**Background**

Small cafés, some of them with no staff on the floor, want drinks brought from the counter to the tables. We are a specialist maker and sell through dealers, who install and repair the machines. The product is a wheeled serving robot: it carries drinks, has no arm, and customers help themselves from it. We expect to build 1,000 a year.

**Goals**

- Carry 10 kg on each of two levels, both between 550 and 1,050 mm above the floor, with 180 mm clear above each.
- Hold four 12 or 16 ounce paper cups (up to 84 mm across the rim, 132 mm tall) for a table of four, with room for spare cups, lids and straws.
- Let customers reach both levels from either side.
- Drive at 1 m/s, climb 5 degree ramps on a dry floor, and stop from full speed within 0.5 m when laden.
- Run 11 hours on a charge, at 25.6 V nominal, from the dealers' 29.2 V chargers.
- Find its way without any change to the floor, and stop when its front touches something.

**Constraints**

- It turns round inside a 650 mm circle between chairs, and stands no higher than 1,350 mm.
- Mass is at most 60 kg, so that two people can lift it over a step.
- One litre spilled on the lower level must not reach the electronics.
- An emergency stop to IEC 60947-5-1 sits 850 to 1,150 mm above the floor.
- The battery is changed with the robot standing on its wheels. A dealer can part the upper half from the base with hand tools.
- It is a middle-priced product: cost matters, but a robot that stands still costs the dealer more.
- We build sheet-metal and plastic-cased catering equipment. We can't pay for large moulding tools at this volume, and final assembly is by a small team at benches.

The designer's answer:

**What the floor asks of the wheels**

I take 50 kg for the robot and 20 kg for its load. On a 5 degree ramp the 70 kg pull back with 70 × 9.81 × sin 5° = 60 N. Rolling resistance at 2% adds 14 N, and pulling away at 0.5 m/s² adds 35 N. That makes 109 N, or 4.5 N m at each of two 165 mm wheels. A bought 24 V hub motor of that size gives 8 N m rated and turns at up to 200 rpm, where 1 m/s needs 116. It needs no reducer or belt, so I use one on each side.

The 650 mm circle settles where they go. With the axle under the middle of the robot, the sweep is set by whatever stands furthest from that middle. An axle well ahead of it or behind it would swing the far end out wider. So the wheels stand on the centre line, 360 mm apart, with two casters ahead and two behind.

Six wheels on a rigid base fail at the first hollow: the casters bridge it and the tyres spin. Drive wheels on springs alone would stay down, but the springs would have to supply all the grip. Their force falls as a wheel drops, and it doesn't rise with the load.

I choose a rocker on each side. It pivots 115 mm behind the axle, and its tail carries a rear caster that trails 59 mm behind the pivot. Laden, I estimate 175 N on each pivot. The tyre gets 59/174 of that, 59 N. A light spring adds 35 N and the motor's own weight 29 N, so 123 N stands under each tyre. At a friction of 0.5 the pair pulls 123 N against the 109 needed. Rubber buffers end the swing at 4 degrees each way, 8 mm at the wheel, and an oil damper sits inside the spring.

The rocker is milled from 6061 aluminium, 30 mm wide and 12.2 mm deep in its plain part. Wheel load and the motor's pull together bend it with about 11 N m, which is 15 MPa there. Its pivot clevis stands on two dowels, one in a hole and one in a slot, so that toe is set without adjustment.

**A base in storeys**

The base is a stack of plates on four posts: a 5 mm S355 bottom plate, a scanner deck, an electronics deck and an 8 mm aluminium waist plate. Laser-cut plates need no tooling, and each storey can be wired on the bench.

The laser scanner wants an open view at leg height. A notch in the front of the skirt would show it only what lies ahead. Instead I leave a slot 12 mm high all round the base, and only four spacers, two cable tubes and two thin lamp leads cross it. Seen from the scanner, the nearest spacers stand 135 degrees off straight ahead, so it has well over 200 degrees free. A camera that reads labels on the ceiling fixes the position, and the floor stays untouched.

The battery is a 25.6 V, 25 Ah iron phosphate pack of 640 Wh. Eleven hours allow 58 W on average. Computer, sensors, displays and lights take about 33 W, which leaves 25 W for driving and converter losses. The pack is 146 mm wide and slides out backward through a framed opening of 156 mm in the skirt, over the rear casters. Four hatch screws and two keeper screws free it.

**Two levels that both sides can reach**

A single mast at the back would leave three sides open. But a 10 kg shelf about 410 mm long would then hang from one end and load its root with about 20 N m. A cage of four corner posts stands in the way of hands. I choose an open loop: two hoops of 16 × 3 mm steel tube, 90 mm apart, rise at front and back and close overhead. Each shelf is held at both ends, both sides are open, and the cables run up between the hoops.

I estimate that a sideways push of 58 N at the top lifts a wheel, so no steady push loads the hoops with more. Over 756 mm, shared by four tube legs of 341 mm³ section modulus, that is 32 MPa in S235.

The upper shelf is a flat top with four ringed cup wells over a bonded pan, at 938 mm. The lower tray is a basin at 614 mm with a deeper well toward each side for spare cups and straws. The wells hold about 1.2 litres and the basin 0.7. Its lips are the lowest part of the edge, so any excess runs down outside the bowl. Sponge strips seal the shells, and the slot's sloping floor sheds drips outside the skirt.

**Covers without large moulds**

Skirt, bell, loop halves, front panel and tray are vacuum formed from ABS and routed. Injection tools for them are beyond us, and hand-laid glass fibre is slow at 1,000 a year. Forming asks for draft and for one open side. The skirt therefore leans 1.7 degrees, and the loop is split down its middle, with a slight rise at the seam that gives each half draft there. Small pieces with bosses or fine edges, such as the head, screen housing, cup rings and service pocket, are injection moulded in small tools.

**Stopping, wiring, putting together**

A rubber safety edge runs round the front 224 degrees of the base, from 15 to 55 mm above the floor. It stands 103 mm ahead of where the front casters touch the floor, so at the foot of a 5 degree ramp it comes 9 mm nearer to the ground and keeps 6. Above it the front panel floats 3 mm off the skirt on two contact strips, one behind each rib, because a single strip behind the upper rib could miss a push low down. Between the wheel arches the panel has a chin down to 58 mm. If it ended at 86, as it does beside the arches, 31 mm of skirt over the rubber would feel nothing. Rubber edge and panel each drop the drive relay, and so does the stop button, which sits at 1,005 mm on a steel plate across the hoops.

The harness passes the slot in the two 40 mm tubes and parts at a 40-pole blind-mate plug in the waist. Four M8 screws, reached through plugged holes in the tray, release the whole loop. Each motor cable has a free bow beside its rocker.

Rockers are built on the bench and screwed to the bottom plate. The decks follow, then the waist plate, and the bare chassis can be tested on a stand before it is covered. Skirt, bumper and casters go on from below, bell and collar from above. Then come the loop frame, its shells, head, screen, tray, lining and shelf, and last the battery.

**Check against the brief**

- Payload: the hoops hold. Even all 20 kg on one leg, 111 mm outside its foot, adds only 64 MPa to the push's 32, against a yield of 235. The bonded shelf and tray are to be tested at 10 kg each.
- Levels: heights met, at 614 and 938 mm between the limits of 550 and 1,050, with about 210 mm clear over the cup rings and 265 mm over the tray. Only over the shelf's last 34 mm at each end does the arch leave less than 180 mm. That is a miss; a taller loop would tip more easily, so I ask the buyer whether the middle 340 mm will do. Both sides are open.
- Cups: four, met; rims of 84 mm pass the rings' 85.5. Room for spares, met: cups and straws stand in the wells' beakers, and lids have some 210 mm of basin between the wells. The rings only catch the four cups: a 16 ounce cup has about 10 mm all round where it passes its ring.
- Speed: met. Ramp: met on paper at a friction of 0.5, with a tenth in hand driving forward. In reverse the rear casters swing round to 19 mm behind the pivots and take load off the tyres. The motors' torque on the rockers presses the tyres down again as they pull, so climbing backward is to be tested. On a wet ramp, at 0.3, the tyres slip as the laden robot pulls away.
- Stopping: 123 N on 70 kg gives about 1.75 m/s² and 0.29 m, plus reaction time. To be tested with full cups.
- Eleven hours: to be tested. Supply voltage and charging: met, as the pack's eight cells take 8 × 3.65 = 29.2 V.
- Finding its way: to be tested in a mapped room.
- Stop on contact: met at the rubber edge, from 15 to 55 mm above the floor. To be tested on the front panel, from 58 to 186 mm, above all at its chin and its ends, which reach past the contact strips. Missed below and above these, and over the rubber on either side of the chin. The head stands 17 mm further forward than the front panel and senses no touch, so walls are left to the scanner and cameras. The skirt beside the chin, its top, bell, loop and head need contact strips too, clear of scanner, sonars and cameras. Under the rubber the ramp needs the gap, so I ask the buyer whether things lower than 15 mm count.
- Turning circle: met, 548 mm over the face glass. Height: met, 1,202 mm over the ceiling camera's lens, of 1,350 allowed.
- Mass: about 50 kg estimated, to be weighed.
- Spill: the tray holds about 1.9 litres empty, and 1.2 round the four beakers in its wells. The seals are to be tested.
- Emergency stop: height met, 1,005 mm between 850 and 1,150. That the bought button conforms to IEC 60947-5-1 isn't shown; its maker must declare it before release.
- Battery change and parting at the waist: met, with six screws and four.
- Price: not costed; parts, tools and labour must first be priced for 1,000 a year.

Three more weaknesses stay open. There is no friction brake: with the drives cut, the motors are only shorted and the robot creeps on a ramp, so it must be parked on the level. Each motor needs a spring-applied brake with a hand release. For the 80 kg that the brief allows laden, and half as much again for wear, it must hold 1.5 × 80 × 9.81 × sin 5° × 0.0825 / 2 = 4.2 N m; keeping it released costs battery power. A backward push of about 46 N on the head of the empty robot lifts its front casters. Leaning customers could tip it, sideways too, so pivots and rear casters must stand further back, and pivots, wheels and casters further apart; the turning circle leaves 51 mm all round. How wide, and what grip remains, must be worked out and tested. And 60 mm casters stop at edges of about 4 mm from rest; larger ones would not fit under the battery unless it is raised, so I ask the buyer how high the cafés' door sills are.

The model below has none of this yet. Brakes, wider stance and the added touch strips hold up its release, and so do the buyer's answers on the shelf's ends, low obstacles and sills. Once they are drawn in, ramp, turning circle, mass and running time must be checked again.

design.py (build123d, millimetres) builds the pieces and their assembly, and ends with product, the parts list, where each made piece names the folder of its shop programs. Part 1 of 4:

FILE: design.py
"""Loop-frame serving robot: two hub motors on sprung rockers under a round base, a tray and a cup shelf in an open loop.

The front is -x, the left side -y. Shells and decks are drawn where they stand; pieces that repeat, about their own origin.
"""
import math
from functools import cache

from build123d import *


# ---------------------------------------------------------------- sizes: shells of the base
WALL, THIN_WALL, MOULD_WALL = 3, 2, 2.5
BOND = 0.15  # glue line
SEAM, COVER_GAP, SEAT_GAP = 0.3, 0.6, 1  # between shells that are set on each other, that are fixed apart, and that the welded frame carries
TAPE_W, TAPE_T = 3, 1.6  # foam tape behind the battery's hatch
SKIRT_Z, SKIRT_TOP = 58, 214
SKIRT = [(227, SKIRT_Z, 7), (235, 100, 150), (240, 264, 0)]  # radius, height, blend; 1.7 degrees of draft above the tuck
FLANGE_BORE, FLANGE_SCREW_R = 203, 211  # radii
FRONT_SCREW_ANGLES, DOCK_SCREW_ANGLES, REAR_SCREW_ANGLES = (8, 42, 61, 119, -8, -42, -61, -119), (172, -172), (138, -138)  # from the front; the bumper is held ahead of each wheel and behind it
TRIM_Z, TRIM_TOP = SKIRT_Z - THIN_WALL, 70
CARRIER_Z = 16
CARRIER_END = [(99, CARRIER_Z), (118, 50)]  # x, z of the slant in which each end runs out
CARRIER = [(232, TRIM_Z, 4), (235, 0, 0)]
BUMPER_Z, BUMPER_TOP, BUMPER_R, BUMPER_ARC = 15, 55, 243, 224  # at the foot of a 5 degree ramp it comes 9 nearer to the ground
PANEL_Z, PANEL_TOP, PANEL_HOLLOW, PANEL_CORNER = 86, 186, 84, 12  # its hollow ends follow the wheel arches
PANEL_CHIN = (105, 58)  # from this far ahead of the axle it reaches down to the bumper, to this height
PANEL = [(0, 50, 0), (0, 91, 4), (6, 98, 7), (6, 108, 14), (0.5, 126, 25), (0.5, 142, 22), (8.5, 160, 10), (8.5, 171, 7), (0, 181, 4), (0, 205, 0)]  # rise over the skirt, height, blend
PANEL_END_Y, PANEL_GAP = 220, 3  # the gap to the skirt is the panel's travel as a bumper
PANEL_STRIP_ARC, PANEL_STRIP_W, PANEL_WIRE_ANGLE = 110, (10, 4), 14  # the strips that it floats on: degrees, width at foot and crest
GUIDE_ANGLE, GUIDE_D, GUIDE_L, GUIDE_HEAD, GUIDE_PLAY = 58, 9, 7.5, (19, 1.5), 2  # two guides at each end keep it captive
PANEL_NUT_PLATE, PANEL_NUT_LS = (16, 5, 1), (6.5, 8)  # bonded into its lower and its upper rib
HATCH_Z, HATCH, HATCH_CLEAR, HATCH_FRAME = 132, (186, 120), (156, 112), (206, 132)  # the battery's hatch, flush in the back of the skirt
HATCH_SCREW_ANGLES, HATCH_SCREW_ZS, HATCH_NUT_D = (21, -21), (114, 174), 5.6  # from the hatch's middle
ARCH_Z, ARCH_R, ARCH_NECK, ARCH_FOOT = 134, 73, 67, 86
RING_R, RING_BORE, LAMP_HOLE, LAMP_HOLES = 60, 50, 6, 12
LEAD_CLIP_ANGLE, LEAD_CLIP_BASE, LEAD_CLIP_RISE = 55, 13, 3  # a clip ahead of each wheel keeps the lamp ring's lead off the tyre
GATE_FLAT = 0.5  # on the light ring's top edge, it keeps the gate's vestige off the arch
REFLECTOR_Z, REFLECTOR_L, REFLECTOR_H, REFLECTOR_ANGLES = 78, 68, 12, (137, -137)
SONAR_Z, SONAR_ANGLE, SONAR_PITCH, SONAR_D = 201, 38, 22, 10
SLOT_Z, SLOT_TOP, LINER_R, LINER_RIM = 221, 233, 231, 10  # the scanner's slot and its black roof
SLOT_FLOOR, SKIRT_LAP = [(228.5, SLOT_Z, 20), (242.3, 217.5, 4), (243, 190, 0)], 3.7  # its floor falls outward from under the bell's edge, and laps over the skirt
BELL_Z, BELL_TOP, BELL_BORE = 240, 421, 138
CAMERA_BAY_R, CAMERA_BAY_ANGLE = 165, 29
BELL = [(173, BELL_TOP, 4), (220, 332, 420), (238, 222, 0)]
COLLAR_TOP = 469
COLLAR = [(168, COLLAR_TOP, 4), (172, 397, 0)]
EYE_WINDOW_Z, EYE_WINDOW_H, EYE_WINDOW_CORNER, EYE_WINDOWS = 443, 30, 8, ((-51, 58), (0, 26), (51, 58))  # the depth camera's windows: y and width of each
PANE = (172, 37)
POCKET_Z, POCKET_W, POCKET_H, POCKET_X, POCKET_LIP = 378, 120, 48, 148, 5
POCKET_SCREW_Y, POCKET_SWITCH_Y = 49, 31
POCKET_ROOT, POCKET_MOUTH, POCKET_RELIEF = 1, 2.7, 1  # blends under its lip and round its mouth, and the room that the bell's opening leaves for the first
SWITCH_HOLE, SWITCH_KEY = 16.2, (1.7, 17.9)  # IEC 60947-5-1 panel hole, and the width and reach of its keyway
BREAKER_HOLE = 12.2

# ---------------------------------------------------------------- sizes: loop
HEIGHT, LOOP_R, LOOP_MID = 1200, 250, 860
BOWL_H, BOWL_FULL, ARCH_FULL = 440, 2.9, 3.5  # the egg's lower half-axis, and how full it is below and above its widest ring
LOOP_HALF, LOOP_EDGE = 136, 16  # half the loop's depth; how tightly its rims round off
UPRIGHT_SWELL = 0.4  # the uprights are this much flatter in plan than a circle
FLAT_ZS, SWELL_ZS, UPRIGHT_LEAD = (570, 745), (690, 890), 70  # where the round bowl runs into the flat loop, and how much sooner at the uprights
SEAM_RISE, SEAM_RUN = 0.006, 55  # the skin rises toward the seam, so that each shell has 1 degree of draft there
TRAY_Z, LAND_Z, GASKET_T, GASKET_GAP = 620, 623, 3, 2  # the tray's lips and its lands, and the sponge between the lands and the lining's feet
LINING_Z, LINING_X = LAND_Z + GASKET_GAP, 212
WINDOW = [(204, LINING_Z, 28), (LINING_X, 760, 1000), (LINING_X, 975, 420), (177, 1153, 100)]  # the lining's back: x, z, blend
WINDOW_CROWN = (0, 1172, 700)
LINING_FOOT = 150
BEAM_ZS, BEAM_L, BEAM_H = (718, 948), 140, 5  # slots of the tray sensors
SLEEVE_Z, SLEEVE_H, SLEEVE_W, SLEEVE_PLAY = 935, 18, 10.4, 0.1
SEAL_GAP, SEAL_T = 2.2, 3  # at the shells' window edges, and under bowl and collar; and the sponge that fills it
JOINT_Z, JOINT_W, JOINT_DEPTH = 1048, 1, 0.5  # fine seam from the head to the window
SEAM_LAP, UPRIGHT_SEAM, CROWN_SEAM = 12, (-59, -51, -40, -24, 0, 23), (71, 79, 87)  # strips behind the seam: lap on each shell, degrees about the loop's middle
LOOP_RIB_T, UPRIGHT_RIB_ZS, CROWN_RIB_X = 5, (749, 968), 60  # the loop has one section at both heights
CROWN_CLEAT_YS, CROWN_SCREW_Y = (57, 78, 84, 102), 66  # a Z under each shell's crown: its tip, two bends and end
STOP_Z, BEZEL_D, BEZEL_HOLE = 1005, 59, 65
SKY_EYE_D = 20
HEAD_X, HEAD_W, HEAD_Z, HEAD_TOP, HEAD_CHIN, HEAD_DEPTH = -266, 136, 992, 1102, 1030, 66
FACE_Z, FACE_GLASS, FACE_LCD = 1064, (114, 52), (96, 40)
CHIN_Z, CHIN_PITCH, CHIN_D, CHIN_TILT = 1018, 24, 8, 32
HEAD_NOTCH = (44, 1006, 1097)  # half width, from, to
SCREEN_AT, SCREEN_TILT = (192.5, 0, 1146), 41
POD, POD_DEPTH, SCREEN_GLASS, SCREEN_LCD = (194, 134), 60, (184, 124), (164, 100)
POD_FLARES = (10, 30, 42)  # degrees: sides, top, foot
POD_LAND = 1  # its rim ends in a land this high
GATE_WELL = (6.5, 0.7)  # diameter and depth: the gates of head and pod lie sunk under the displays' glass
SCREEN_NOTCH = (170, 133)
BOSS_D, INSERT_D, INSERT_L = 8, 4, 6  # heat-set inserts M3 in head and pod
WELL_Y, WELL, WELL_DEPTH, WELL_WALL, TRAY_HALF = 153, (196, 86), 38, 2.8, 170
BASIN_Z, BASIN_R, BASIN_X, LIP_R, LIP_EDGE = TRAY_Z - 6, 220, 136, 225, 235  # the tray's floor, and its lips on the bowl's rim
TRAY_SCREW, TRAY_HOLE, KEY_HOLE = (160, 68), 8, 9
SHELF_Z, SHELF_T, SHELF_FLOOR = 938, 5, 893
SHELF = [(131, 164), (206, 110)]  # one quarter of the top's corners
PAN = [(129, 162), (183, 123)]
CUP_AT, CUP_HOLE, CUP_RING = (80, 86), 90, 108
SHELF_SCREW = (194, 80)

# ---------------------------------------------------------------- sizes: chassis
CLEAR = {2.5: 2.9, 3: 3.4, 4: 4.5, 5: 5.5, 6: 6.6, 8: 9}  # ISO 273 medium clearance holes
WHEEL_R, WHEEL_W, WHEEL_Y, AXLE_D, AXLE_FLAT = 82.5, 45, 180, 16, 6
PLATE_Z, PLATE_T, PLATE_R = SKIRT_Z + WALL, 5, 220
PLATE_TOP, PLATE_BREAK = PLATE_Z + PLATE_T, 0.5
BAY_X, BAY_Y = 89, 155
FRONT_CASTER, REAR_CASTER, CASTER_H, CASTER_R, CASTER_TRAIL, CASTER_HOLES = (-160, 72), (154, 66), 80, 30, 20, 38
FRONT_BAY, REAR_BAY, REAR_BAY_SHIFT = (70, 88), (86, 94), 5  # diameters that a caster needs in the bottom plate, and in the shells' flanges
BRIDGE, BRIDGE_T, BRIDGE_SCREWS = [(-122, 128), (-170, 128), (-192, 100)], 6, ((-132, 116), (-160, 116))
# Each swing arm is a rocker with the drive wheel ahead of its pivot and a rear caster behind it, so that the wheels keep their load over a dip.
# The body stands on the pivots and the front casters. It takes 44 N m empty and 67 N m with 20 kg on the trays before it rears: 2.4 m/s2, and 1.8 with both loads 80 aft.
# Laden, the wheels carry 245 N. The robot then brakes at 1.7 m/s2 on a dry floor (friction 0.5) and 1 on a wet one (0.3), climbs 5 degrees at 0.5 m/s2, and stands a side moment of 70 N m.
ARM_Y, ARM_W, PIVOT_X, SHOCK_X, SWING = 125, 30, 115, -45, 4
ARM_TOP, ARM_UNDER, AXLE_BLOCK, AXLE_UNDER = 5.7, 6.5, 22, 15  # from the axle's centre
PIVOT_EYE, SHOCK_EYE, FORK_W, FORK_ROOT = 9, 10, 10.4, -30
TAIL_X, TAIL_L, TAIL_T, TAIL_SCREWS = 159, 34, 10, (18, 16)
CAP_T, CAP_SCREWS = 8, (30, 16)
PIN_D, PIN_PLAY, BUSH_D, BUSH_L, BUSH_FLANGE = 8, 0.04, 10, 10, 1
CLIP_GROOVE, CLIP_T, CLIP_SLOT = 6, 0.7, 0.8  # DIN 6799 6
CLEVIS_GAP, CLEVIS_W, CLEVIS_T, CLEVIS_EAR, CLEVIS_SCREW = 32.6, 48, 5, 12, 8
CLEVIS_DOWEL, DOWEL_D, DOWEL_PLAY = 18.5, 4, 0.02  # two dowels set each wheel's toe within 0.05 degrees
DOWEL_SLOT_L = 5  # one stands in a hole of the clevis, the other in a slot that takes up the scatter of their distance
CLEVIS_PIN = WHEEL_R - PLATE_TOP
BUFFER_X, BUFFER_D, BUFFER_H, STOP_POST_D = 48, 12, 5, 16
BUFFER_GAP = WHEEL_R - ARM_UNDER - PLATE_TOP - BUFFER_H  # under the arm, and over it
SPRING_Z, SPRING_L, SPRING_FREE, SPRING_D, SPRING_WIRE, SPRING_COILS = 20, 65, 85, 29, 2.2, 9  # 28 N as fitted, 12 to 43 over the swing
DAMPER_D, DAMPER_EYE_D, DAMPER_EYE_W, DAMPER_EYE_BORE = 20, 16, 10, 10
POST_AT, POST_AF, POST_TAP = 85, 17, 18
DECK_Z, DECK_T, DECK_R = 213, 5, 226
SHOCK_L = DECK_Z - CLEVIS_PIN - WHEEL_R
STOP_POST_L = DECK_Z - WHEEL_R - ARM_TOP - BUFFER_GAP - BUFFER_H
SPACER_D, SPACER_NECK = 22, 15
BOARD_DECK_Z, SHEET_T, STEEL_T = SLOT_TOP + WALL, 2, 3
BOARD_DECK_TOP = BOARD_DECK_Z + SHEET_T
WAIST_TOP, WAIST_T, WAIST_R, WAIST_SCREW = BELL_TOP - WALL, 8, 166, (50, 93)
WAIST_Z = WAIST_TOP - WAIST_T
WAIST_NUT, WAIST_NUT_HOLE, WAIST_NUT_SHANK = (14.4, 5.5), 10.5, 1.4  # self-clinching nuts M8 under the plate take the loop's screws
PILLAR_R, PILLAR_ANGLES = 148, (60, 120, -60, -120)
CLEAT_R, CLEAT_ANGLES, CLEAT_W, CLEAT_TAIL = 125, (70, 110, -70, -110), 16, 9
PLUG, PLUG_SCREW_X = (64, 30), 39
BATTERY, BATTERY_PAD, PAD_CORNER, PAD_GAP = (250, 146, 90), (56, 40, 5), 5, 3.6
BATTERY_X, BATTERY_Z, STRAP_PLAY, STRAP_SCREW = 21, 91, 1, (12, 87)  # it slides out backward, over the rear casters
CRADLE_X, CRADLE_W, CRADLE_FOOT, CRADLE_FLOOR = BATTERY[0] / 2 + PAD_GAP, 60, 18, (190, 136)
CRADLE_SCREW, KEEPER_SCREW_Y, KEEPER_SCREW_Z, KEEPER_H = (CRADLE_X + 11, 12), 20, 81, 64
DRIVER, DRIVER_X, DRIVER_SCREWS, DRIVER_TERMINALS, CLAMP_SCREW = (86, 110, 31), -157, (56, 124), 31, (-167, 78)
LIDAR_X, LIDAR_HOLE, LIDAR_SCREWS = -170, 54, 64
CHIMNEY_AT, CHIMNEY_D, CHIMNEY_Z, CHIMNEY_L = (135, 45), 40, 212, 29
SPEAKER_AT, SPEAKER_HOLE, SPEAKER_EARS = (-105, 148), 44, 60
STRIP_R, STRIP_ANGLES = 218, (35, 90)
SKIRT_SOCKET, SKIRT_SOCKET_AT, SKIRT_SOCKET_EARS = (14, 24, 14), (-172, 95), 34
COMPUTER_X, COMPUTER, COMPUTER_SCREWS = -68, (110, 110, 42), (80, 124)
BOARD_T, STANDOFF_L, BOARD_MARGIN, BOARD_CORNER = 1.6, 10, 5, 3
DECK_NUT_L, EAR_T, SENSOR_EAR_T = 5, 4, 3.5
BOARD_Z, UNIT_Z = BOARD_DECK_Z + STANDOFF_L, BOARD_DECK_Z + DECK_NUT_L
POWER_AT, POWER_BOARD = (52, 0), (110, 140)
CONTROL_AT, CONTROL_BOARD = (0, -145), (110, 70)
DEPTH_EYE_X, DEPTH_EYE_EARS, DEPTH_EYE_LEAD = -146, 94, (-137, -62)
EYE_Z, EYE_PITCH, EYE_D, EYE_TILT = 448, 32, 14, 25  # tilted down, the depth camera sees the floor from 0.35 m ahead of the bumper

# ---------------------------------------------------------------- sizes: the loop's frame
TUBE_D, TUBE_WALL, TUBE_BEND, HOOP_Y = 16, 3, 80, 45
HOOP_X, HOOP_TOP = LINING_X + STEEL_T + TUBE_D / 2, 1180
HOOP = [(112, WAIST_TOP), (112, 480), (206, 580), (HOOP_X, 662), (HOOP_X, 1022)]
SHOULDER_START = -44  # from the screen's middle, down the slope
FOOT_R, FOOT_T = 135, 6
BEARER, BEARER_T, BEARER_HALF = 25, 4, 213
RIB_X, RIB_HALF, RIB_H, RIB_TIP = 112, 186, 48, 12
CROSS_W, CROSS_H, CROSS_DROP, RAIL_SCREW_Y = 146, 41, 33, 63
SENSOR_H, SENSOR_EARS, SENSOR_DROP, BEAMS, BEAM_PITCH = 12, 38, 15, 8, 18
STOP_PLATE = (110, 40)
RAIL_L, RAIL_LEG = 190, 27
HEAD_PLATE_Z, FACE_SCREWS, FACE_DEPTH = 988, (50, 54), 11
SCREEN_DEPTH, SCREEN_SCREWS, SKY_SCREW_Y = 10, (128, 116), 25

LOW = (Align.CENTER, Align.CENTER, Align.MIN)
HIGH = (Align.CENTER, Align.CENTER, Align.MAX)
SIDES = (-1, 1)
UP, DOWN = (0, 0, 1), (0, 0, -1)
FRONT, REAR, LEFT, RIGHT = (-1, 0, 0), (1, 0, 0), (0, -1, 0), (0, 1, 0)
SCREEN = Plane(SCREEN_AT, x_dir=(0, 1, 0), z_dir=(math.cos(math.radians(SCREEN_TILT)), 0, math.sin(math.radians(SCREEN_TILT))))


# ---------------------------------------------------------------- helpers
def corners(x, y, at=(0, 0)):
    """The four mirror images of a point about a centre."""
    return [(at[0] + i * x, at[1] + j * y) for i in SIDES for j in SIDES]


def pair(x, y):
    """A point on the left side and its mirror image on the right."""
    return [(x, s * y) for s in SIDES]


def grid(size, at=(0, 0)):
    """Four holes on a rectangle of that size."""
    return corners(size[0] / 2, size[1] / 2, at)


def around(radius, *angles):
    """Points on a circle, at angles from the front toward the left side."""
    return [(-radius * math.cos(math.radians(a)), -radius * math.sin(math.radians(a))) for a in angles]


def facing(angle, z):
    """A plane through the robot's axis at height z that looks outward at that angle from the front, its y up."""
    (x, y), = around(1, angle)
    return Plane((0, 0, z), x_dir=(-y, x, 0), z_dir=(x, y, 0))


def seat(point, way=UP):
    """Places a piece's origin at the point, with its z along way."""
    return Plane(point, z_dir=way).location


def holes(points, diameter):
    """Cuts round holes in the open sketch."""
    with Locations(*points):
        Circle(diameter / 2, mode=Mode.SUBTRACT)


def blended(points):
    """A closed outline through (x, y, blend radius)."""
    with BuildSketch() as outline:
        with BuildLine():
            FilletPolyline(*[p[:2] for p in points], radius=[p[2] for p in points], close=True)
        make_face()
    return outline.sketch


def inset_corners(points, inset):
    """The outline (x, y, blend) moved inward by inset; its blends stay concentric."""
    way = math.copysign(1, sum(a[0] * b[1] - b[0] * a[1] for a, b in zip(points, points[1:] + points[:1])))
    moved = []
    for before, here, after in zip(points[-1:] + points[:-1], points, points[1:] + points[:1]):
        a, b = (Vector(here[:2]) - Vector(before[:2])).normalized(), (Vector(after[:2]) - Vector(here[:2])).normalized()
        at = Vector(here[:2]) + Vector(-a.Y - b.Y, a.X + b.X) * (way * inset / (1 + a.dot(b)))
        moved.append((at.X, at.Y, here[2] and here[2] - inset * math.copysign(1, way * a.cross(b).Z)))
    return moved


def dish(profile, inset=0):
    """The solid of revolution under a shell's profile (radius, height, blend), less inset all round."""
    whole = inset_corners(profile + [(-r, z, blend) for r, z, blend in reversed(profile)], inset)
    half = whole[:len(profile)]
    with BuildPart() as body:
        with BuildSketch(Plane.XZ):
            add(blended([(0, half[0][1], 0), *half, (0, half[-1][1], 0)]))
        revolve(axis=Axis.Z)
    return body.part


def slab(z0, z1):
    """All that lies between two heights."""
    return Solid.make_box(800, 800, z1 - z0, Plane((-400, -400, z0)))


def prism(plane, sketch, length=400):
    """A sketch drawn out from a plane."""
    return extrude(plane * sketch, length, dir=plane.z_dir, mode=Mode.PRIVATE)


def folded(path, thickness, width, radius=None):
    """Sheet bent along a middle line (x, z), width along y, with an inside radius of one thickness unless given."""
    with BuildPart() as sheet:
        with BuildSketch(Plane.XZ):
            with BuildLine():
                FilletPolyline(*path, radius=(radius or thickness) + thickness / 2)
            trace(line_width=thickness)
        extrude(amount=width / 2, both=True)
    return sheet.part


def turned(profile):
    """A round piece from its half section (radius, z)."""
    with BuildPart() as piece:
        with BuildSketch(Plane.XZ):
            Polygon(*profile, align=None)
        revolve(axis=Axis.Z)
    return piece.part


def drilled(points, diameter, depth, way=DOWN):
    """Holes from these points along way, as solids to cut away."""
    return [Solid.make_cylinder(diameter / 2, depth, Plane(p, z_dir=way)) for p in points]


def drill_hole(diameter, depth):
    """A blind hole from z = 0 upward, with the drill's point."""
    return turned([(0, 0), (diameter / 2, 0), (diameter / 2, depth), (0, depth + 0.3 * diameter)])


def sharp(solid, edge):
    """Whether two faces meet at an angle along this edge."""
    normals = [f.normal_at(edge @ 0.5) for f in solid.faces() if any(edge.is_same(e) for e in f.edges())]
    return normals[0].dot(normals[-1]) < 0.95


def at_height(points, z):
    return [(x, y, z) for x, y in points]


# ---------------------------------------------------------------- shells of the base
FLANGE_SCREWS = around(FLANGE_SCREW_R, *FRONT_SCREW_ANGLES, *DOCK_SCREW_ANGLES, *REAR_SCREW_ANGLES)
LEAD_R, LEAD_HOLE, WIRE_HOLE = 207, 14, 10  # each hole passes its lead's plug
DOCK_LEAD, BUMPER_LEAD = (LEAD_R, 0), (-LEAD_R, 0)
BUMPER_WIRE = (-CARRIER[-1][0], 0, (BUMPER_Z + BUMPER_TOP) / 2)
POSTS, WAIST_SCREWS = corners(POST_AT, POST_AT), corners(*WAIST_SCREW)
FRONT_CASTERS, REAR_CASTERS, REAR_BAYS = pair(*FRONT_CASTER), pair(*REAR_CASTER), pair(REAR_CASTER[0] + REAR_BAY_SHIFT, REAR_CASTER[1])
CASTERS = FRONT_CASTERS + REAR_CASTERS
CHIMNEYS = [(CHIMNEY_AT[0], s * CHIMNEY_AT[1]) for s in SIDES]
SPEAKERS = [(SPEAKER_AT[0], s * SPEAKER_AT[1]) for s in SIDES]
PILLARS, CLEAT_PILLARS = around(PILLAR_R, *PILLAR_ANGLES), around(CLEAT_R, *CLEAT_ANGLES)
DEPTH_EYE_SCREWS = [(DEPTH_EYE_X, s * DEPTH_EYE_EARS / 2) for s in SIDES]
LAMPS = [Vector((RING_R + RING_BORE) / 2, 0).rotate(Axis.Z, 360 * k / LAMP_HOLES) for k in range(LAMP_HOLES)]
STRIP_LEADS = around(STRIP_R - 28, 100, -100)


@cache
def skirt_body(inset=0):
    return dish(SKIRT, inset)


def skirt_radius(z):
    """The skirt's outer radius above its tuck."""
    (r0, z0, _), (r1, z1, _) = SKIRT[1:]
    return r0 + (r1 - r0) * (z - z0) / (z1 - z0)


@cache
def flange_opening():
    """The opening in the flanges under the bottom plate: round, with a bay for each drive wheel, caster and lead."""
    with BuildSketch() as opening:
        Circle(FLANGE_BORE)
        RectangleRounded(2 * BAY_X, 2 * (WHEEL_Y + WHEEL_W / 2 + 3.5), 16)
        for points, diameter in ((FRONT_CASTERS, FRONT_BAY[1]), (REAR_BAYS, REAR_BAY[1]), ([DOCK_LEAD, BUMPER_LEAD], LEAD_HOLE)):
            with Locations(*points):
                Circle(diameter / 2)
    return opening.sketch


def flange_cuts(screws):
    return [prism(Plane.XY, flange_opening(), PLATE_Z + 1), *drilled(at_height(screws, PLATE_Z + 1), CLEAR[4], 20)]


PANEL_RIBS = [(low[0], (low[1] + high[1]) / 2) for low, high in (PANEL[2:4], PANEL[6:8])]  # rise and height of the lower and the upper one
PANEL_WIRES = [facing(s * PANEL_WIRE_ANGLE, z) for s, (_, z) in zip(SIDES, PANEL_RIBS)]  # the lower strip's lead on the right, the upper one's on the left


GUIDE_PLANES = [facing(s * GUIDE_ANGLE, z) for _, z in PANEL_RIBS for s in SIDES]


def skirt_side_holes():
    """Start, way and diameter of the holes for the lamps, the sonars, and the front panel's guides and leads."""
    lamps = [(facing(a, ARCH_Z), p.X, p.Y, LAMP_HOLE) for a in (90, -90) for p in LAMPS]
    sonars = [(facing(s * SONAR_ANGLE, SONAR_Z), k * SONAR_PITCH / 2, 0, SONAR_D + 0.2) for s in SIDES for k in SIDES]
    panel = [*[(plane, 0, 0, WIRE_HOLE) for plane in PANEL_WIRES], *[(plane, 0, 0, GUIDE_D + 2 * GUIDE_PLAY) for plane in GUIDE_PLANES]]
    return [(plane.from_local_coords((u, v, math.sqrt(skirt_radius(plane.origin.Z + v) ** 2 - u * u) + 1)), -plane.z_dir, d) for plane, u, v, d in lamps + sonars + panel]


def hatch_outline(size, grow=0):
    with BuildSketch() as outline:
        RectangleRounded(size[0] + 2 * grow, size[1] + 2 * grow, 8 + grow)
    return outline.sketch


@cache
def make_skirt():
    with BuildPart() as skirt:
        add(skirt_body())
        add(skirt_body(WALL), mode=Mode.SUBTRACT)
        add(slab(0, SKIRT_TOP), mode=Mode.INTERSECT)
        add(flange_cuts(FLANGE_SCREWS), mode=Mode.SUBTRACT)
        add([drilled([at], d, 10, way)[0] for at, way, d in skirt_side_holes()], mode=Mode.SUBTRACT)
        add(prism(facing(180, HATCH_Z), hatch_outline(HATCH, COVER_GAP)), mode=Mode.SUBTRACT)
    return skirt.part


def trim_body(inset=0):
    """Follows the skirt's foot a glue line away, its flange tight under the skirt's."""
    return Pos(0, 0, SEAM) * skirt_body(inset - THIN_WALL - SEAM)


@cache
def make_trim_ring():
    with BuildPart() as ring:
        add(trim_body())
        add(trim_body(THIN_WALL), mode=Mode.SUBTRACT)
        add(slab(0, TRIM_TOP), mode=Mode.INTERSECT)
        add(flange_cuts(FLANGE_SCREWS), mode=Mode.SUBTRACT)
    return ring.part


@cache
def make_bumper_carrier():
    with BuildPart() as carrier:
        add(dish(CARRIER))
        add(dish(CARRIER, WALL), mode=Mode.SUBTRACT)
        with BuildSketch(Plane.XZ):
            Polygon((-300, CARRIER_Z), *CARRIER_END, (CARRIER_END[1][0], TRIM_Z + 1), (-300, TRIM_Z + 1), align=None)
        extrude(amount=300, both=True, mode=Mode.INTERSECT)
        add(flange_cuts(around(FLANGE_SCREW_R, *FRONT_SCREW_ANGLES)), mode=Mode.SUBTRACT)
        add(drilled([BUMPER_WIRE], WIRE_HOLE, 12, (1, 0, 0)), mode=Mode.SUBTRACT)
    return carrier.part


@cache
def panel_body(inset=0):
    """The front panel's two ribs, bevelled off at each end, on a flange that follows the skirt."""
    lift = THIN_WALL + PANEL_GAP
    ribs = [(skirt_radius(z) + lift + (rise or -0.6), z, blend) for rise, z, blend in PANEL]
    with BuildPart() as body:
        add(dish(ribs, inset))
        with BuildSketch(Plane.XY):
            Polygon((-300, -PANEL_END_Y + 12 + inset), (0, -PANEL_END_Y - 6 + inset), (0, PANEL_END_Y + 6 - inset), (-300, PANEL_END_Y - 12 - inset), align=None)
        extrude(amount=300, mode=Mode.INTERSECT)
        add(skirt_body(inset - lift))
    return body.part


@cache
def panel_outline():
    """The front panel seen from the side: (x, z)."""
    with BuildSketch() as outline:
        x, z = PANEL_CHIN
        add(blended([(-300, z, 0), (-x, z, PANEL_CORNER), (-x, PANEL_Z, PANEL_CORNER), (0, PANEL_Z, 0), (0, PANEL_TOP, 0), (-300, PANEL_TOP, 0)]))
        holes([(0, ARCH_Z)], 2 * PANEL_HOLLOW)
        fillet(outline.vertices().sort_by(Axis.X)[-2:], PANEL_CORNER)
    return outline.sketch


@cache
def make_front_panel():
    """The foremost piece of the base, and its upper bumper: it floats on two switching strips, and four guides keep it on the skirt."""
    with BuildPart() as panel:
        add(panel_body())
        add(prism(Plane.XZ.offset(-300), panel_outline(), 600), mode=Mode.INTERSECT)
        add(panel_body(THIN_WALL), mode=Mode.SUBTRACT)
    return panel.part


@cache
def make_panel_guide():
    """Screwed to the front panel through a hole in the skirt, behind which its head catches; z = 0 is the head's underside."""
    (rim, head), shank, bore = (GUIDE_HEAD[0] / 2, GUIDE_HEAD[1]), GUIDE_D / 2, CLEAR[4] / 2
    return turned([(bore, -GUIDE_L), (shank - LEAD_IN, -GUIDE_L), (shank, LEAD_IN - GUIDE_L), (shank, 0), (rim, 0), (rim, head), (bore, head)])


def inlay(outline, z, thickness, back=-BOND):
    """A piece of that outline on the left side of the skirt, with its back that far under the skirt's face: a glue line off it, unless given."""
    with BuildPart() as piece:
        add(prism(facing(90, z), outline))
        add(skirt_body(back - thickness), mode=Mode.INTERSECT)
        add(skirt_body(back), mode=Mode.SUBTRACT)
    return piece.part


FRAME_FACE = WALL + BOND  # under the skirt's face


def hatch_seats(depth=0):
    """The hatch's screws as it is drawn, on the left side: planes that look outward, that far under the skirt's face."""
    lean = math.degrees(math.atan(skirt_radius(1) - skirt_radius(0)))
    planes = [facing(90 + a, z).offset(skirt_radius(z)) for a in HATCH_SCREW_ANGLES for z in HATCH_SCREW_ZS]
    return [Plane(p.origin, x_dir=p.x_dir, z_dir=p.z_dir.rotate(Axis(Vector(), p.x_dir), lean)).offset(-depth) for p in planes]


def hatch_holes(diameter):
    return [drilled([plane.origin], diameter, 10, -plane.z_dir)[0] for plane in hatch_seats(-1)]


@cache
def hatch_blank():
    return inlay(hatch_outline(HATCH), HATCH_Z, THIN_WALL, THIN_WALL)


@cache
def make_battery_hatch():
    """Four screws open it, with the robot on its wheels: behind it are the battery's plugs, its fuse and its keeper"""
    with BuildPart() as hatch:
        add(hatch_blank())
        add(hatch_holes(CLEAR[4]), mode=Mode.SUBTRACT)
    return hatch.part


@cache
def hatch_frame_blank():
    return inlay(hatch_outline(HATCH_FRAME) - hatch_outline(HATCH_CLEAR), HATCH_Z, MOULD_WALL, FRAME_FACE + MOULD_WALL)


@cache
def make_hatch_frame():
    """Bonded behind the skirt's opening, it carries the hatch's seal and nuts"""
    with BuildPart() as frame:
        add(hatch_frame_blank())
        add(hatch_holes(HATCH_NUT_D), mode=Mode.SUBTRACT)
    return frame.part


@cache
def make_hatch_seal():
    """Foam tape round the frame's opening, drawn free."""
    return inlay(hatch_outline(HATCH_CLEAR, TAPE_W) - hatch_outline(HATCH_CLEAR), HATCH_Z, TAPE_T, FRAME_FACE)


@cache
def make_wheel_arch():
    foot = TRIM_TOP + SEAM - ARCH_Z
    with BuildSketch() as outline:
        Circle(ARCH_R)
        add(blended([(-ARCH_FOOT, foot, 0), (ARCH_FOOT, foot, 0), (ARCH_FOOT, foot + 1.5, 0), (ARCH_NECK - 3, foot + 3, 16), (ARCH_R - 1, -12, 0),
                     (1 - ARCH_R, -12, 0), (3 - ARCH_NECK, foot + 3, 16), (-ARCH_FOOT, foot + 1.5, 0)]))
        Circle(RING_R + SEAM, mode=Mode.SUBTRACT)
        split(bisect_by=Plane.ZX.offset(foot))
    return inlay(outline.sketch, ARCH_Z, THIN_WALL)


@cache
def make_light_ring():
    with BuildSketch() as outline:
        Circle(RING_R)
        Circle(RING_BORE, mode=Mode.SUBTRACT)
        with Locations((0, RING_R)):
            Rectangle(RING_R, 2 * GATE_FLAT, mode=Mode.SUBTRACT)
    return inlay(outline.sketch, ARCH_Z, MOULD_WALL)


@cache
def make_reflector():
    with BuildSketch() as outline:
        RectangleRounded(REFLECTOR_L, REFLECTOR_H, 4)
    return inlay(outline.sketch, REFLECTOR_Z, MOULD_WALL)


LINER = [(LINER_R - 0.6, 0, 4), (LINER_R + 1, -30, 0)]
FLOOR_HOLES = [([(LIDAR_X, 0)], LIDAR_HOLE), (CHIMNEYS, CHIMNEY_D + 0.2), (POSTS, SPACER_NECK + 1)]
LINER_HOLES = [*FLOOR_HOLES, (SPEAKERS, SPEAKER_HOLE), (STRIP_LEADS, LEAD_HOLE)]


def slot_dish(profile, rim, openings):
    """A black dish from its flat face down to the height of its rim."""
    top = profile[0][1] + 1
    with BuildPart() as piece:
        add(dish(profile))
        add(dish(profile, WALL), mode=Mode.SUBTRACT)
        add(slab(rim, top), mode=Mode.INTERSECT)
        for points, diameter in openings:
            add(drilled(at_height(points, top), diameter, 6), mode=Mode.SUBTRACT)
    return piece.part


@cache
def make_slot_liner():
    """Turned over, the roof of the scanner's slot; z = 0 is the face toward the slot."""
    return slot_dish(LINER, -LINER_RIM, LINER_HOLES)


@cache
def make_slot_floor():
    """Sheds what drips from the bell down the outside of the skirt, whose top edge stands in its rim."""
    return slot_dish(SLOT_FLOOR, SKIRT_TOP - SKIRT_LAP, FLOOR_HOLES)


@cache
def bell_body(inset=0):
    return dish(BELL, inset)


def pocket_outline(grow=0):
    with BuildSketch() as outline:
        RectangleRounded(POCKET_W + 2 * grow, POCKET_H + 2 * grow, 10 + grow)
    return outline.sketch


def bell_opening():
    """The opening in the bell's top, with a bay that lets it lift off past the depth camera."""
    with BuildSketch() as opening:
        Circle(CAMERA_BAY_R)
        Polygon((0, 0), *around(300, -CAMERA_BAY_ANGLE, CAMERA_BAY_ANGLE), align=None, mode=Mode.INTERSECT)
        fillet(opening.vertices().group_by(Axis.X)[0], 4)
        Circle(BELL_BORE)
    return opening.sketch


@cache
def make_bell():
    with BuildPart() as bell:
        add(bell_body())
        add(bell_body(WALL), mode=Mode.SUBTRACT)
        add(slab(BELL_Z, BELL_TOP + 1), mode=Mode.INTERSECT)
        add(prism(Plane.XY.offset(BELL_TOP - 5), bell_opening(), 6), mode=Mode.SUBTRACT)
        add(drilled(at_height(PILLARS, BELL_TOP), CLEAR[4], 5), mode=Mode.SUBTRACT)
        add(prism(facing(180, POCKET_Z), pocket_outline(POCKET_RELIEF)), mode=Mode.SUBTRACT)
    return bell.part


def pocket_cup(inset=0):
    """The pocket's cup, opening to the rear with 1 degree of draft."""
    with BuildPart() as cup:
        with BuildSketch(facing(180, POCKET_Z).offset(POCKET_X + inset)):
            add(pocket_outline(-1.4 - inset))
        extrude(amount=70, taper=-1)
        fillet(cup.edges().group_by(Axis.X)[0], 1.2 + MOULD_WALL - inset)
    return cup.part


def pocket_creases(pocket):
    """The sharp edges in which the cup meets its lip."""
    return [e for e in pocket.edges() if abs(e.center().Y) < POCKET_W / 2 and abs(e.center().Z - POCKET_Z) < POCKET_H / 2 and sharp(pocket, e)]


POCKET_HOLES = [(0, BREAKER_HOLE), *[(s * POCKET_SWITCH_Y, SWITCH_HOLE) for s in SIDES], *[(s * POCKET_SCREW_Y, CLEAR[4]) for s in SIDES]]


@cache
def make_service_pocket():
    """Recess in the back of the bell for main breaker, power switch and charging socket."""
    with BuildPart() as pocket:
        add(prism(facing(180, POCKET_Z), pocket_outline(POCKET_LIP)))
        add(bell_body(-SEAM), mode=Mode.SUBTRACT)
        add(pocket_cup())
        add(bell_body(-SEAM - THIN_WALL), mode=Mode.INTERSECT)
        add(pocket_cup(MOULD_WALL), mode=Mode.SUBTRACT)
        fillet([e for e in pocket_creases(pocket.part) if e.is_interior], POCKET_ROOT)
        fillet(pocket_creases(pocket.part), POCKET_MOUTH)
        for y, diameter in POCKET_HOLES:
            add(drilled([(POCKET_X - 1, y, POCKET_Z)], diameter, 5, (1, 0, 0)), mode=Mode.SUBTRACT)
    return pocket.part


def eye_windows():
    """The depth camera's three windows, about their middle."""
    with BuildSketch() as outline:
        for y, width in EYE_WINDOWS:
            with Locations((y, 0)):
                RectangleRounded(width, EYE_WINDOW_H, EYE_WINDOW_CORNER)
    return outline.sketch


@cache
def make_waist_collar():
    with BuildPart() as collar:
        add(dish(COLLAR))
        add(dish(COLLAR, WALL), mode=Mode.SUBTRACT)
        add(slab(BELL_TOP + SEAL_GAP, COLLAR_TOP + 1), mode=Mode.INTERSECT)
        add(drilled([(0, 0, COLLAR_TOP)], 2 * BELL_BORE, 10), mode=Mode.SUBTRACT)
        add(drilled(at_height(PILLARS, COLLAR_TOP), CLEAR[4], 5), mode=Mode.SUBTRACT)
        add(prism(facing(0, EYE_WINDOW_Z), eye_windows()), mode=Mode.SUBTRACT)
    return collar.part


@cache
def make_collar_seal():
    """Sponge strip under the collar's edge, drawn free; the bell squeezes it to SEAL_GAP."""
    (r0, z0, _), (r1, z1, _) = COLLAR
    top = BELL_TOP + SEAL_GAP
    outside = 2 * (r0 + (r1 - r0) * (top - z0) / (z1 - z0))
    return sleeve(outside, outside - 2 * WALL, top - SEAL_T, top)


def collar_cone(inset):
    return dish([(r, z, 0) for r, z, _ in COLLAR], inset)


@cache
def make_waist_pane():
    """Black acrylic that passes infrared, bonded behind the collar's windows."""
    with BuildSketch() as outline:
        RectangleRounded(*PANE, 4)
    with BuildPart() as pane:
        add(prism(facing(0, EYE_WINDOW_Z), outline.sketch))
        add(collar_cone(WALL + BOND), mode=Mode.INTERSECT)
        add(collar_cone(WALL + BOND + THIN_WALL), mode=Mode.SUBTRACT)
    return pane.part


# ---------------------------------------------------------------- shells of the loop
def ease(z, start, end):
    t = min(max((z - start) / (end - start), 0), 1)
    return t * t * (3 - 2 * t)


def loop_level(x, y, z):
    """1 on the loop's skin, less inside: an egg, pressed flat from both sides above the bowl."""
    full, half_axis = (ARCH_FULL, (HEIGHT - LOOP_MID) / (1 + SEAM_RISE)) if z > LOOP_MID else (BOWL_FULL, BOWL_H)
    lead = UPRIGHT_LEAD * (x / LINING_X) ** 2
    radius = math.hypot(x * (1 + SEAM_RISE), y / (1 + UPRIGHT_SWELL * ease(z + 2 * lead, *SWELL_ZS)))
    egg = ((radius / LOOP_R) ** full + (abs(z - LOOP_MID) / half_axis) ** full) ** (1 / full) - SEAM_RISE * (1 - math.tanh(abs(y) / SEAM_RUN))
    return (egg ** LOOP_EDGE + (abs(y) / LOOP_HALF * ease(z + lead, *FLAT_ZS)) ** LOOP_EDGE) ** (1 / LOOP_EDGE)


def loop_point(start, way, inset=0):
    """Where a line from inside meets the skin, moved in by inset; and the skin's normal there."""
    start, way, near, far = tuple(start), tuple(way), 0, 500
    for _ in range(32):
        step = (near + far) / 2
        at = [s + w * step for s, w in zip(start, way)]
        near, far = (step, far) if loop_level(*at) < 1 else (near, step)
    nudged = lambda k, d: loop_level(*(v + d * (i == k) for i, v in enumerate(at)))
    normal = Vector(*(1000 * (nudged(k, 0.01) - nudged(k, -0.01)) for k in range(3))).normalized()
    return Vector(*at) - normal * inset, normal


def loop_depth(x, z):
    """Half the loop's depth at a place on its side."""
    return loop_point((x, 0, z), (0, 1, 0))[0].Y


LOOP_ROWS = [loop_point((0, 0, LOOP_MID), Vector(1, 0, 0).rotate(Axis.Y, 71 - 1.54 * k))[0].Z for k in range(101)]  # heights, from under the bowl to the crown


def loop_sections(inset, gap):
    """Level curves of the left half's skin, less inset and ending gap short of the middle."""
    for z in LOOP_ROWS:
        squeeze = min(1, 2 * loop_depth(0, z) / loop_point((0, 0, z), (1, 0, 0))[0].X)
        points = [loop_point((0, -gap, z), (math.cos(a), -squeeze * math.sin(a), 0), inset)[0] for a in (math.pi * k / 56 for k in range(57))]
        if z in (LOOP_ROWS[0], LOOP_ROWS[-1]):
            points = [Vector(p.X, p.Y, points[0].Z) for p in points]
        points[0].Y = points[-1].Y = -gap
        yield Edge.make_spline(points, parameters=list(range(57)))


@cache
def loop_body(inset=0):
    """The left half of the loop as a solid that runs 2 past the middle."""
    return Solid.make_loft([Wire([skin, Edge.make_line(skin.end_point(), skin.start_point())]) for skin in loop_sections(inset, -2)])


def window_corners(inset=0):
    """The window's outline (x, z, blend), at the lining's back less inset."""
    return inset_corners([*WINDOW, WINDOW_CROWN, *[(-x, z, blend) for x, z, blend in reversed(WINDOW)]], inset)


def opening_corners(inset=0):
    """The shells' opening (x, z, blend), less inset: it follows the underside of the tray's lips and lands, steps up to the lining's feet, and runs on round its back."""
    ramp = BASIN_X + TRAY_Z - BASIN_Z + WALL * math.tan(math.radians(22.5))
    step = (LINING_Z - LAND_Z + WALL) * math.tan(math.radians(30))
    half = [(ramp, TRAY_Z - WALL, 3), (ramp + LAND_Z - TRAY_Z, LAND_Z - WALL, 3), (TRAY_HALF, LAND_Z - WALL, 3), (TRAY_HALF + step, LINING_Z, 3), *WINDOW]
    return inset_corners([*half, WINDOW_CROWN, *[(-x, z, blend) for x, z, blend in reversed(half)]], inset)


def head_notch():
    half, z0, z1 = HEAD_NOTCH
    return Solid.make_box(60, 2 * half, z1 - z0, Plane((-275, -half, z0)))


def screen_notch():
    width, height = SCREEN_NOTCH
    return Solid.make_box(width, height, 60, SCREEN.shift_origin(SCREEN.from_local_coords((-width / 2, -height / 2, 0))).offset(-40))


PARTING = Plane.XZ.offset(SEAM)


@cache
def loop_wall():
    """The left half as formed, before it is trimmed."""
    with BuildPart() as wall:
        add(loop_body())
        add(slab(COLLAR_TOP + SEAL_GAP, HEIGHT + 1), mode=Mode.INTERSECT)
        split(bisect_by=PARTING, keep=Keep.TOP)
        add(loop_body(WALL), mode=Mode.SUBTRACT)
    return wall.part


def skin_section(plane, inset, angles):
    """Where rays in a plane, from its origin at these angles, meet the skin less inset: (u, v)."""
    points = (loop_point(plane.origin, plane.x_dir.rotate(Axis(Vector(), plane.z_dir), a), inset)[0] for a in angles)
    return [tuple(plane.to_local_coords(p))[:2] for p in points]


JOINT = Plane((-190, -HEAD_W / 2, JOINT_Z), x_dir=FRONT, z_dir=UP)
JOINT_ANGLES = range(0, 91, 5)


def joint_groove():
    floor, over = (skin_section(JOINT, inset, JOINT_ANGLES) for inset in (JOINT_DEPTH, -1))
    with BuildSketch() as outline:
        with BuildLine():
            Spline(*floor)
            Polyline(floor[-1], *reversed(over), floor[0])
        make_face()
    return prism(JOINT.offset(-JOINT_W / 2), outline.sketch, JOINT_W)


def sleeve_seats():
    """The openings for the screw sleeves: (x, z)."""
    with BuildSketch() as outline:
        with Locations(*[(s * HOOP_X, SLEEVE_Z) for s in SIDES]):
            SlotOverall(SLEEVE_H + SLEEVE_PLAY, SLEEVE_W + SLEEVE_PLAY, rotation=90)
    return outline.sketch


@cache
def make_left_loop_shell():
    with BuildPart() as shell:
        add(loop_wall())
        add(prism(Plane.XZ, blended(opening_corners(-SEAL_GAP))), mode=Mode.SUBTRACT)
        add([head_notch(), screen_notch(), *drilled([(0, 0, HEIGHT + 1)], SKY_EYE_D, 10), *drilled([(LOOP_R + 1, 0, STOP_Z)], BEZEL_HOLE, 20, FRONT)], mode=Mode.SUBTRACT)
        add([prism(Plane.XZ, sleeve_seats()), joint_groove()], mode=Mode.SUBTRACT)
    return shell.part


@cache
def make_right_loop_shell():
    with BuildPart() as shell:
        add(mirror(make_left_loop_shell(), Plane.XZ, mode=Mode.PRIVATE))
    return shell.part


@cache
def make_window_seal():
    """Sponge strip on the left shell's window edge, drawn free; the lining and the tray's lip squeeze it to SEAL_GAP."""
    with BuildPart() as seal:
        add(prism(Plane.XZ, blended(opening_corners(-SEAL_GAP)) - blended(opening_corners(SEAL_T - SEAL_GAP))))
        add(loop_wall(), mode=Mode.INTERSECT)
    return seal.part


@cache
def make_bowl_seal():
    """Sponge strip under the left shell's lower edge, drawn free; the collar squeezes it to SEAL_GAP."""
    with BuildPart() as seal:
        extrude(loop_wall().faces().filter_by(Plane.XY).sort_by(Axis.Z)[0], SEAL_T, dir=DOWN)
    return seal.part


def seam_path(angles):
    """Middle line (x, z, blend) of a strip behind the shells' seam, which touches their curve at these angles about the loop's middle."""
    stations = [loop_point((0, SEAM_LAP, LOOP_MID), Vector(REAR).rotate(Axis.Y, -a), WALL + BOND + THIN_WALL / 2) for a in angles]
    stations = [(Vector(at.X, at.Z), Vector(-normal.Z, normal.X).normalized()) for at, normal in stations]
    bends = []
    for (a, way), (b, onward) in zip(stations, stations[1:]):
        corner = a + way * ((b - a).cross(onward).Z / way.cross(onward).Z)
        setback = min((corner - a).length, (corner - b).length) - THIN_WALL
        bends.append((corner.X, corner.Y, round(setback / math.tan(math.radians(way.get_angle(onward)) / 2))))
    first, last = ((at.X, at.Y, 0) for at, _ in (stations[0], stations[-1]))
    return [first, *bends, last]


def seam_strip(angles):
    """Bonded to the left shell only, it is a tongue behind the right one's edge, so that either shell comes off by its screws."""
    path = seam_path(angles)
    with BuildPart() as strip:
        with BuildSketch(Plane.XZ):
            with BuildLine():
                FilletPolyline(*[p[:2] for p in path], radius=[p[2] for p in path[1:-1]])
            trace(line_width=THIN_WALL)
        extrude(amount=SEAM_LAP, both=True)
    return strip.part


@cache
def make_upright_strip():
    return seam_strip(UPRIGHT_SEAM)


@cache
def make_crown_strip():
    return seam_strip(CROWN_SEAM)


def loop_rib(plane):
    """Laid in a shell on a bed of adhesive that sets once the shell is on, it takes a hand's load from the shell to the hoop, whose middle is the origin; x points outward."""
    seat_r, edge = TUBE_D / 2 + 0.05, Vector(-TUBE_D / 2, TUBE_D / 2 + 0.05)
    skin = skin_section(plane.shift_origin(plane.from_local_coords((-TUBE_D / 2, -TUBE_D / 2))), WALL + 2 * BOND, [0, 20, 40, 50, 58, 64, 69, 73, 77, 80, 83, 86, 88, 90])
    skin = [(u - TUBE_D / 2, v - TUBE_D / 2) for u, v in skin]
    with BuildPart() as rib:
        with BuildSketch():
            with BuildLine():
                Spline(*skin)
                Polyline(skin[-1], edge, (0, seat_r))
                RadiusArc((0, seat_r), (seat_r, 0), seat_r)
                Polyline((seat_r, 0), (seat_r, skin[0][1]), skin[0])
            make_face()
        extrude(amount=LOOP_RIB_T / 2, both=True)
    return rib.part


UPRIGHT_RIBS = [Plane((i * HOOP_X, j * HOOP_Y, z), x_dir=(i, 0, 0), z_dir=(0, 0, i * j)) for j in SIDES for i in SIDES for z in UPRIGHT_RIB_ZS]
CROWN_RIBS = [Plane((i * CROWN_RIB_X, j * HOOP_Y, HOOP_TOP), x_dir=UP, z_dir=(-j, 0, 0)) for j in SIDES for i in SIDES]


@cache
def make_upright_rib():
    return loop_rib(UPRIGHT_RIBS[-1])


@cache
def make_crown_rib():
    return loop_rib(CROWN_RIBS[-1])

def lining_path(inset, foot=LINING_FOOT):
    """From the rear foot over the arch to the front foot: (x, z, blend), inset from the lining's back."""
    return [(foot, LINING_Z + inset, 0), *window_corners(inset), (-foot, LINING_Z + inset, 0)]


def lining_line(inset, foot=LINING_FOOT):
    path = lining_path(inset, foot)
    with BuildLine(Plane.XZ) as line:
        FilletPolyline(*[p[:2] for p in path], radius=[p[2] for p in path[1:-1]])
    return line.wire()


def lining_half_width(at, way):
    """At a place on the lining's middle: its edge runs flush with the shells, and its feet cover the bowl's rim."""
    back = at + Vector(way.Z, 0, -way.X) * (WALL / 2)
    return loop_depth(back.X, back.Z)


def lining_stations(count=121):
    """Place, direction and half width along the lining's middle, closer toward the feet."""
    line = lining_line(WALL / 2, LINING_FOOT - 5)
    stations = []
    for k in range(count):
        share = (1 - math.cos(math.pi * k / (count - 1))) / 4 + k / (count - 1) / 2
        at, way = line @ share, line % share
        stations.append((at, way, lining_half_width(at, way)))
    return stations


def beam_plane(z):
    """On the middle of the rear lining at that height, looking into the window, its x along y."""
    line = lining_line(WALL / 2)
    below, above = 0, 0.4
    for _ in range(20):
        share = (below + above) / 2
        below, above = (share, above) if (line @ share).Z < z else (below, share)
    way = line % share
    return Plane(line @ share, x_dir=(0, -1, 0), z_dir=(-way.Z, 0, way.X))


BEAM_PLANES = [beam_plane(z) for z in BEAM_ZS]
RAIL_SCREW_Z = BEAM_ZS[1] - CROSS_DROP
TRAY_SCREWS = corners(*TRAY_SCREW)
HALF_TURN = Rot(0, 0, 180)


@cache
def make_lining():
    with BuildSketch(Plane.XZ) as section:
        add(blended(window_corners()))
        add(blended(window_corners(WALL)), mode=Mode.SUBTRACT)
        with Locations((0, LINING_Z)):
            Rectangle(2 * LINING_FOOT, 20, mode=Mode.SUBTRACT)
    edges = Solid.make_loft([Wire.make_rect(2 * half, 3 * WALL, Plane(at, x_dir=(0, 1, 0), z_dir=way)) for at, way, half in lining_stations()])
    slots = [prism(plane.offset(-WALL), SlotOverall(BEAM_L, BEAM_H), 2 * WALL) for plane in BEAM_PLANES]
    rail_holes = drilled([(LINING_X + 1, s * RAIL_SCREW_Y, RAIL_SCREW_Z) for s in SIDES], CLEAR[4], 5, (-1, 0, 0))
    with BuildPart() as lining:
        extrude(section.sketch, amount=200, both=True)
        add(edges, mode=Mode.INTERSECT)
        add([turn * cut for cut in slots + rail_holes for turn in (Pos(), HALF_TURN)], mode=Mode.SUBTRACT)
        add(drilled(at_height(TRAY_SCREWS, LINING_Z + 5), CLEAR[4], 10), mode=Mode.SUBTRACT)
    return lining.part


@cache
def make_beam_window():
    """Black acrylic that passes infrared, let into a slot of the lining."""
    with BuildPart() as window:
        with BuildSketch():
            SlotOverall(BEAM_L - 0.2, BEAM_H - 0.2)
        extrude(amount=WALL / 2, both=True)
    return window.part


@cache
def loop_seat():
    """The whole loop, a gap larger: what the head and the screen pod are fitted to."""
    return Solid.make_loft([Wire([skin, skin.mirror(Plane.XZ)]) for skin in loop_sections(-SEAT_GAP, 0)])


CHIN_WAY = Vector(FRONT).rotate(Axis.Y, -CHIN_TILT)


@cache
def head_body(inset=0):
    """The head as a solid: drafted toward its face, with the chin cut back."""
    chin = Plane((HEAD_X, 0, HEAD_CHIN), z_dir=CHIN_WAY)
    with BuildPart() as body:
        with BuildSketch(Plane.YZ.offset(HEAD_X + inset)):
            with Locations((0, (HEAD_Z + HEAD_TOP) / 2)):
                RectangleRounded(HEAD_W - 2 * inset, HEAD_TOP - HEAD_Z - 2 * inset, 22 - inset)
        extrude(amount=HEAD_DEPTH, taper=-5)
        split(bisect_by=chin.offset(-inset), keep=Keep.BOTTOM)
        crease = body.edges().group_by(Axis.X)[0].sort_by(Axis.Z)[0]
        fillet(crease, 16 - inset)
        rim = [e for e in body.edges() if e.center().X < HEAD_X + 30 and not e.is_interior and sharp(body.part, e)]
        fillet(rim, 8 - inset)
    return body.part


def head_openings():
    with BuildSketch() as outline:
        with Locations((0, FACE_Z)):
            RectangleRounded(FACE_LCD[0] + 1, FACE_LCD[1] + 1, 2)
        with Locations(*[(k * CHIN_PITCH, CHIN_Z) for k in (-1, 0, 1)]):
            Circle(CHIN_D / 2 + 0.3)
    return prism(Plane.YZ.offset(HEAD_X - 1), outline.sketch, 24)


def boss(depth):
    """Takes a heat-set insert in its end on z = 0, and stands on a wall whose face lies that deep below."""
    root, floor = MOULD_WALL / 2 - depth, MOULD_WALL - depth
    return turned([(0, floor), (INSERT_D / 2 - 0.1, floor), (INSERT_D / 2, 0), (BOSS_D / 2, 0), (BOSS_D / 2 + 0.2, root), (0, root)])


HEAD_BOSSES = [seat((HEAD_X + FACE_DEPTH, y, z), REAR) for y, z in grid(FACE_SCREWS, (0, FACE_Z))]
POD_BOSSES = [seat(at, DOWN) for at in at_height(grid(SCREEN_SCREWS), -SCREEN_DEPTH)]
HEAD_GATE = seat((HEAD_X, (FACE_LCD[0] + FACE_GLASS[0] + 1) / 4, FACE_Z), FRONT)
POD_GATE = seat(((SCREEN_LCD[0] + SCREEN_GLASS[0] + 1) / 4, 0, 0))


def gate_well():
    """A dish under z = 0 that takes a gate's vestige."""
    rim, depth = GATE_WELL[0] / 2, GATE_WELL[1]
    return turned([(0, -depth), (rim - depth, -depth), (rim + depth, depth), (0, depth)])


@cache
def make_head():
    """Screwed to the frame by its four bosses; it carries the face display."""
    with BuildPart() as head:
        add(head_body())
        add([head_body(MOULD_WALL), head_openings(), HEAD_GATE * gate_well()], mode=Mode.SUBTRACT)
        add(loop_seat(), mode=Mode.SUBTRACT)
        add([at * boss(FACE_DEPTH) for at in HEAD_BOSSES])
    return head.part


@cache
def pod_body(inset=0):
    """The screen's pod as a solid that flares into the shoulder; z = 0 is its face, y runs up the slope."""
    with BuildPart() as body:
        for depth in (inset, POD_DEPTH + inset):
            side, top, foot = (depth * math.tan(math.radians(a)) - inset / math.cos(math.radians(a)) for a in POD_FLARES)
            with BuildSketch(Plane.XY.offset(-depth)):
                with Locations((0, (top - foot) / 2)):
                    RectangleRounded(POD[0] + 2 * side, POD[1] + top + foot, 14 + depth * 0.6 - inset)
        loft(ruled=True)
        fillet(body.faces().sort_by(Axis.Z)[-1].edges(), 4 - inset)
    return body.part


def pod_opening():
    with BuildSketch() as outline:
        RectangleRounded(SCREEN_LCD[0] + 1, SCREEN_LCD[1] + 1, 2)
    return prism(Plane.XY.offset(-6), outline.sketch, 7)


def pod_seat():
    return SCREEN.location.inverse() * loop_seat()


@cache
def pod_trim():
    """All that lies inside the pod's rim, which ends where its skin is POD_LAND over its seat."""
    raised = pod_body() - Pos(0, 0, POD_LAND) * pod_seat()
    rim = Wire([e for e in raised.edges() if e.center().Z < -MOULD_WALL and sharp(raised, e)])
    with BuildSketch() as outline:
        with BuildLine():
            Spline(*[tuple(rim @ (k / 120))[:2] for k in range(120)], periodic=True)
        make_face()
    return prism(Plane.XY.offset(-POD_DEPTH - 1), outline.sketch, POD_DEPTH + 2)


@cache
def make_screen_pod():
    """Screwed to the frame by its four bosses; it carries the touch screen."""
    with BuildPart() as pod:
        add(pod_body())
        add(pod_trim(), mode=Mode.INTERSECT)
        add([pod_body(MOULD_WALL), pod_opening(), POD_GATE * gate_well()], mode=Mode.SUBTRACT)
        add(pod_seat(), mode=Mode.SUBTRACT)
        add([at * boss(SCREEN_DEPTH) for at in POD_BOSSES])
    return pod.part


SLEEVE_MOUTH, SLEEVE_SLOPE = loop_point((HOOP_X, 0, SLEEVE_Z), (0, 1, 0))
SLEEVE_FACE = Plane((0, 0, SLEEVE_MOUTH.Y - HOOP_Y - TUBE_D / 2 - 0.4), z_dir=(SLEEVE_SLOPE.X, 0, SLEEVE_SLOPE.Y))


SLEEVE_L, SLEEVE_FLOOR, SLEEVE_WALL, SLEEVE_DRAFT = SLEEVE_FACE.origin.Z + 9, 3, 1.2, 0.55
SLEEVE_SLOT = (9, 3.8)  # for the screw: it takes 3 mm up or down between shell and frame, and 0.4 across


def sleeve_body(inset, floor):
    """An oval that tapers from the sleeve's mouth down to this height."""
    with BuildPart() as body:
        with BuildSketch(Plane.XY.offset(SLEEVE_L)):
            SlotOverall(SLEEVE_H - 2 * inset, SLEEVE_W - 2 * inset, rotation=90)
        extrude(amount=floor - SLEEVE_L, taper=SLEEVE_DRAFT)
    return body.part


def sleeve_bore():
    with BuildPart() as bore:
        with BuildSketch():
            SlotOverall(*SLEEVE_SLOT, rotation=90)
        extrude(amount=SLEEVE_FLOOR)
        add(sleeve_body(SLEEVE_WALL, SLEEVE_FLOOR))
    return bore.part


@cache
def make_screw_sleeve():
    """Bonded into a loop shell; takes the screw down to the hoop, on which z = 0 stands."""
    with BuildPart() as sleeve:
        add(sleeve_body(0, 0))
        add(sleeve_bore(), mode=Mode.SUBTRACT)
        split(bisect_by=SLEEVE_FACE, keep=Keep.BOTTOM)
    return sleeve.part


STOP_X = HOOP_X + TUBE_D / 2 + STEEL_T
BEZEL_MOUTH, BEZEL_SLOPE = loop_point((0, 0, STOP_Z), REAR, 0.5)
BEZEL_FACE = Plane((0, 0, BEZEL_MOUTH.X - STOP_X), z_dir=(0, BEZEL_SLOPE.Z, BEZEL_SLOPE.X))


def keyed_hole():
    with BuildSketch() as outline:
        Circle(SWITCH_HOLE / 2)
        Rectangle(SWITCH_KEY[0], SWITCH_KEY[1] - SWITCH_HOLE / 2, align=(Align.CENTER, Align.MIN))
    return outline.sketch


def bezel_cup(inset=0):
    with BuildPart() as cup:
        with BuildSketch(Plane.XY.offset(inset)):
            Circle(BEZEL_D / 2 - 0.85 * inset)
        extrude(amount=40, taper=-10)
        fillet(cup.edges().group_by(Axis.Z)[0], 5 - inset)
    return cup.part
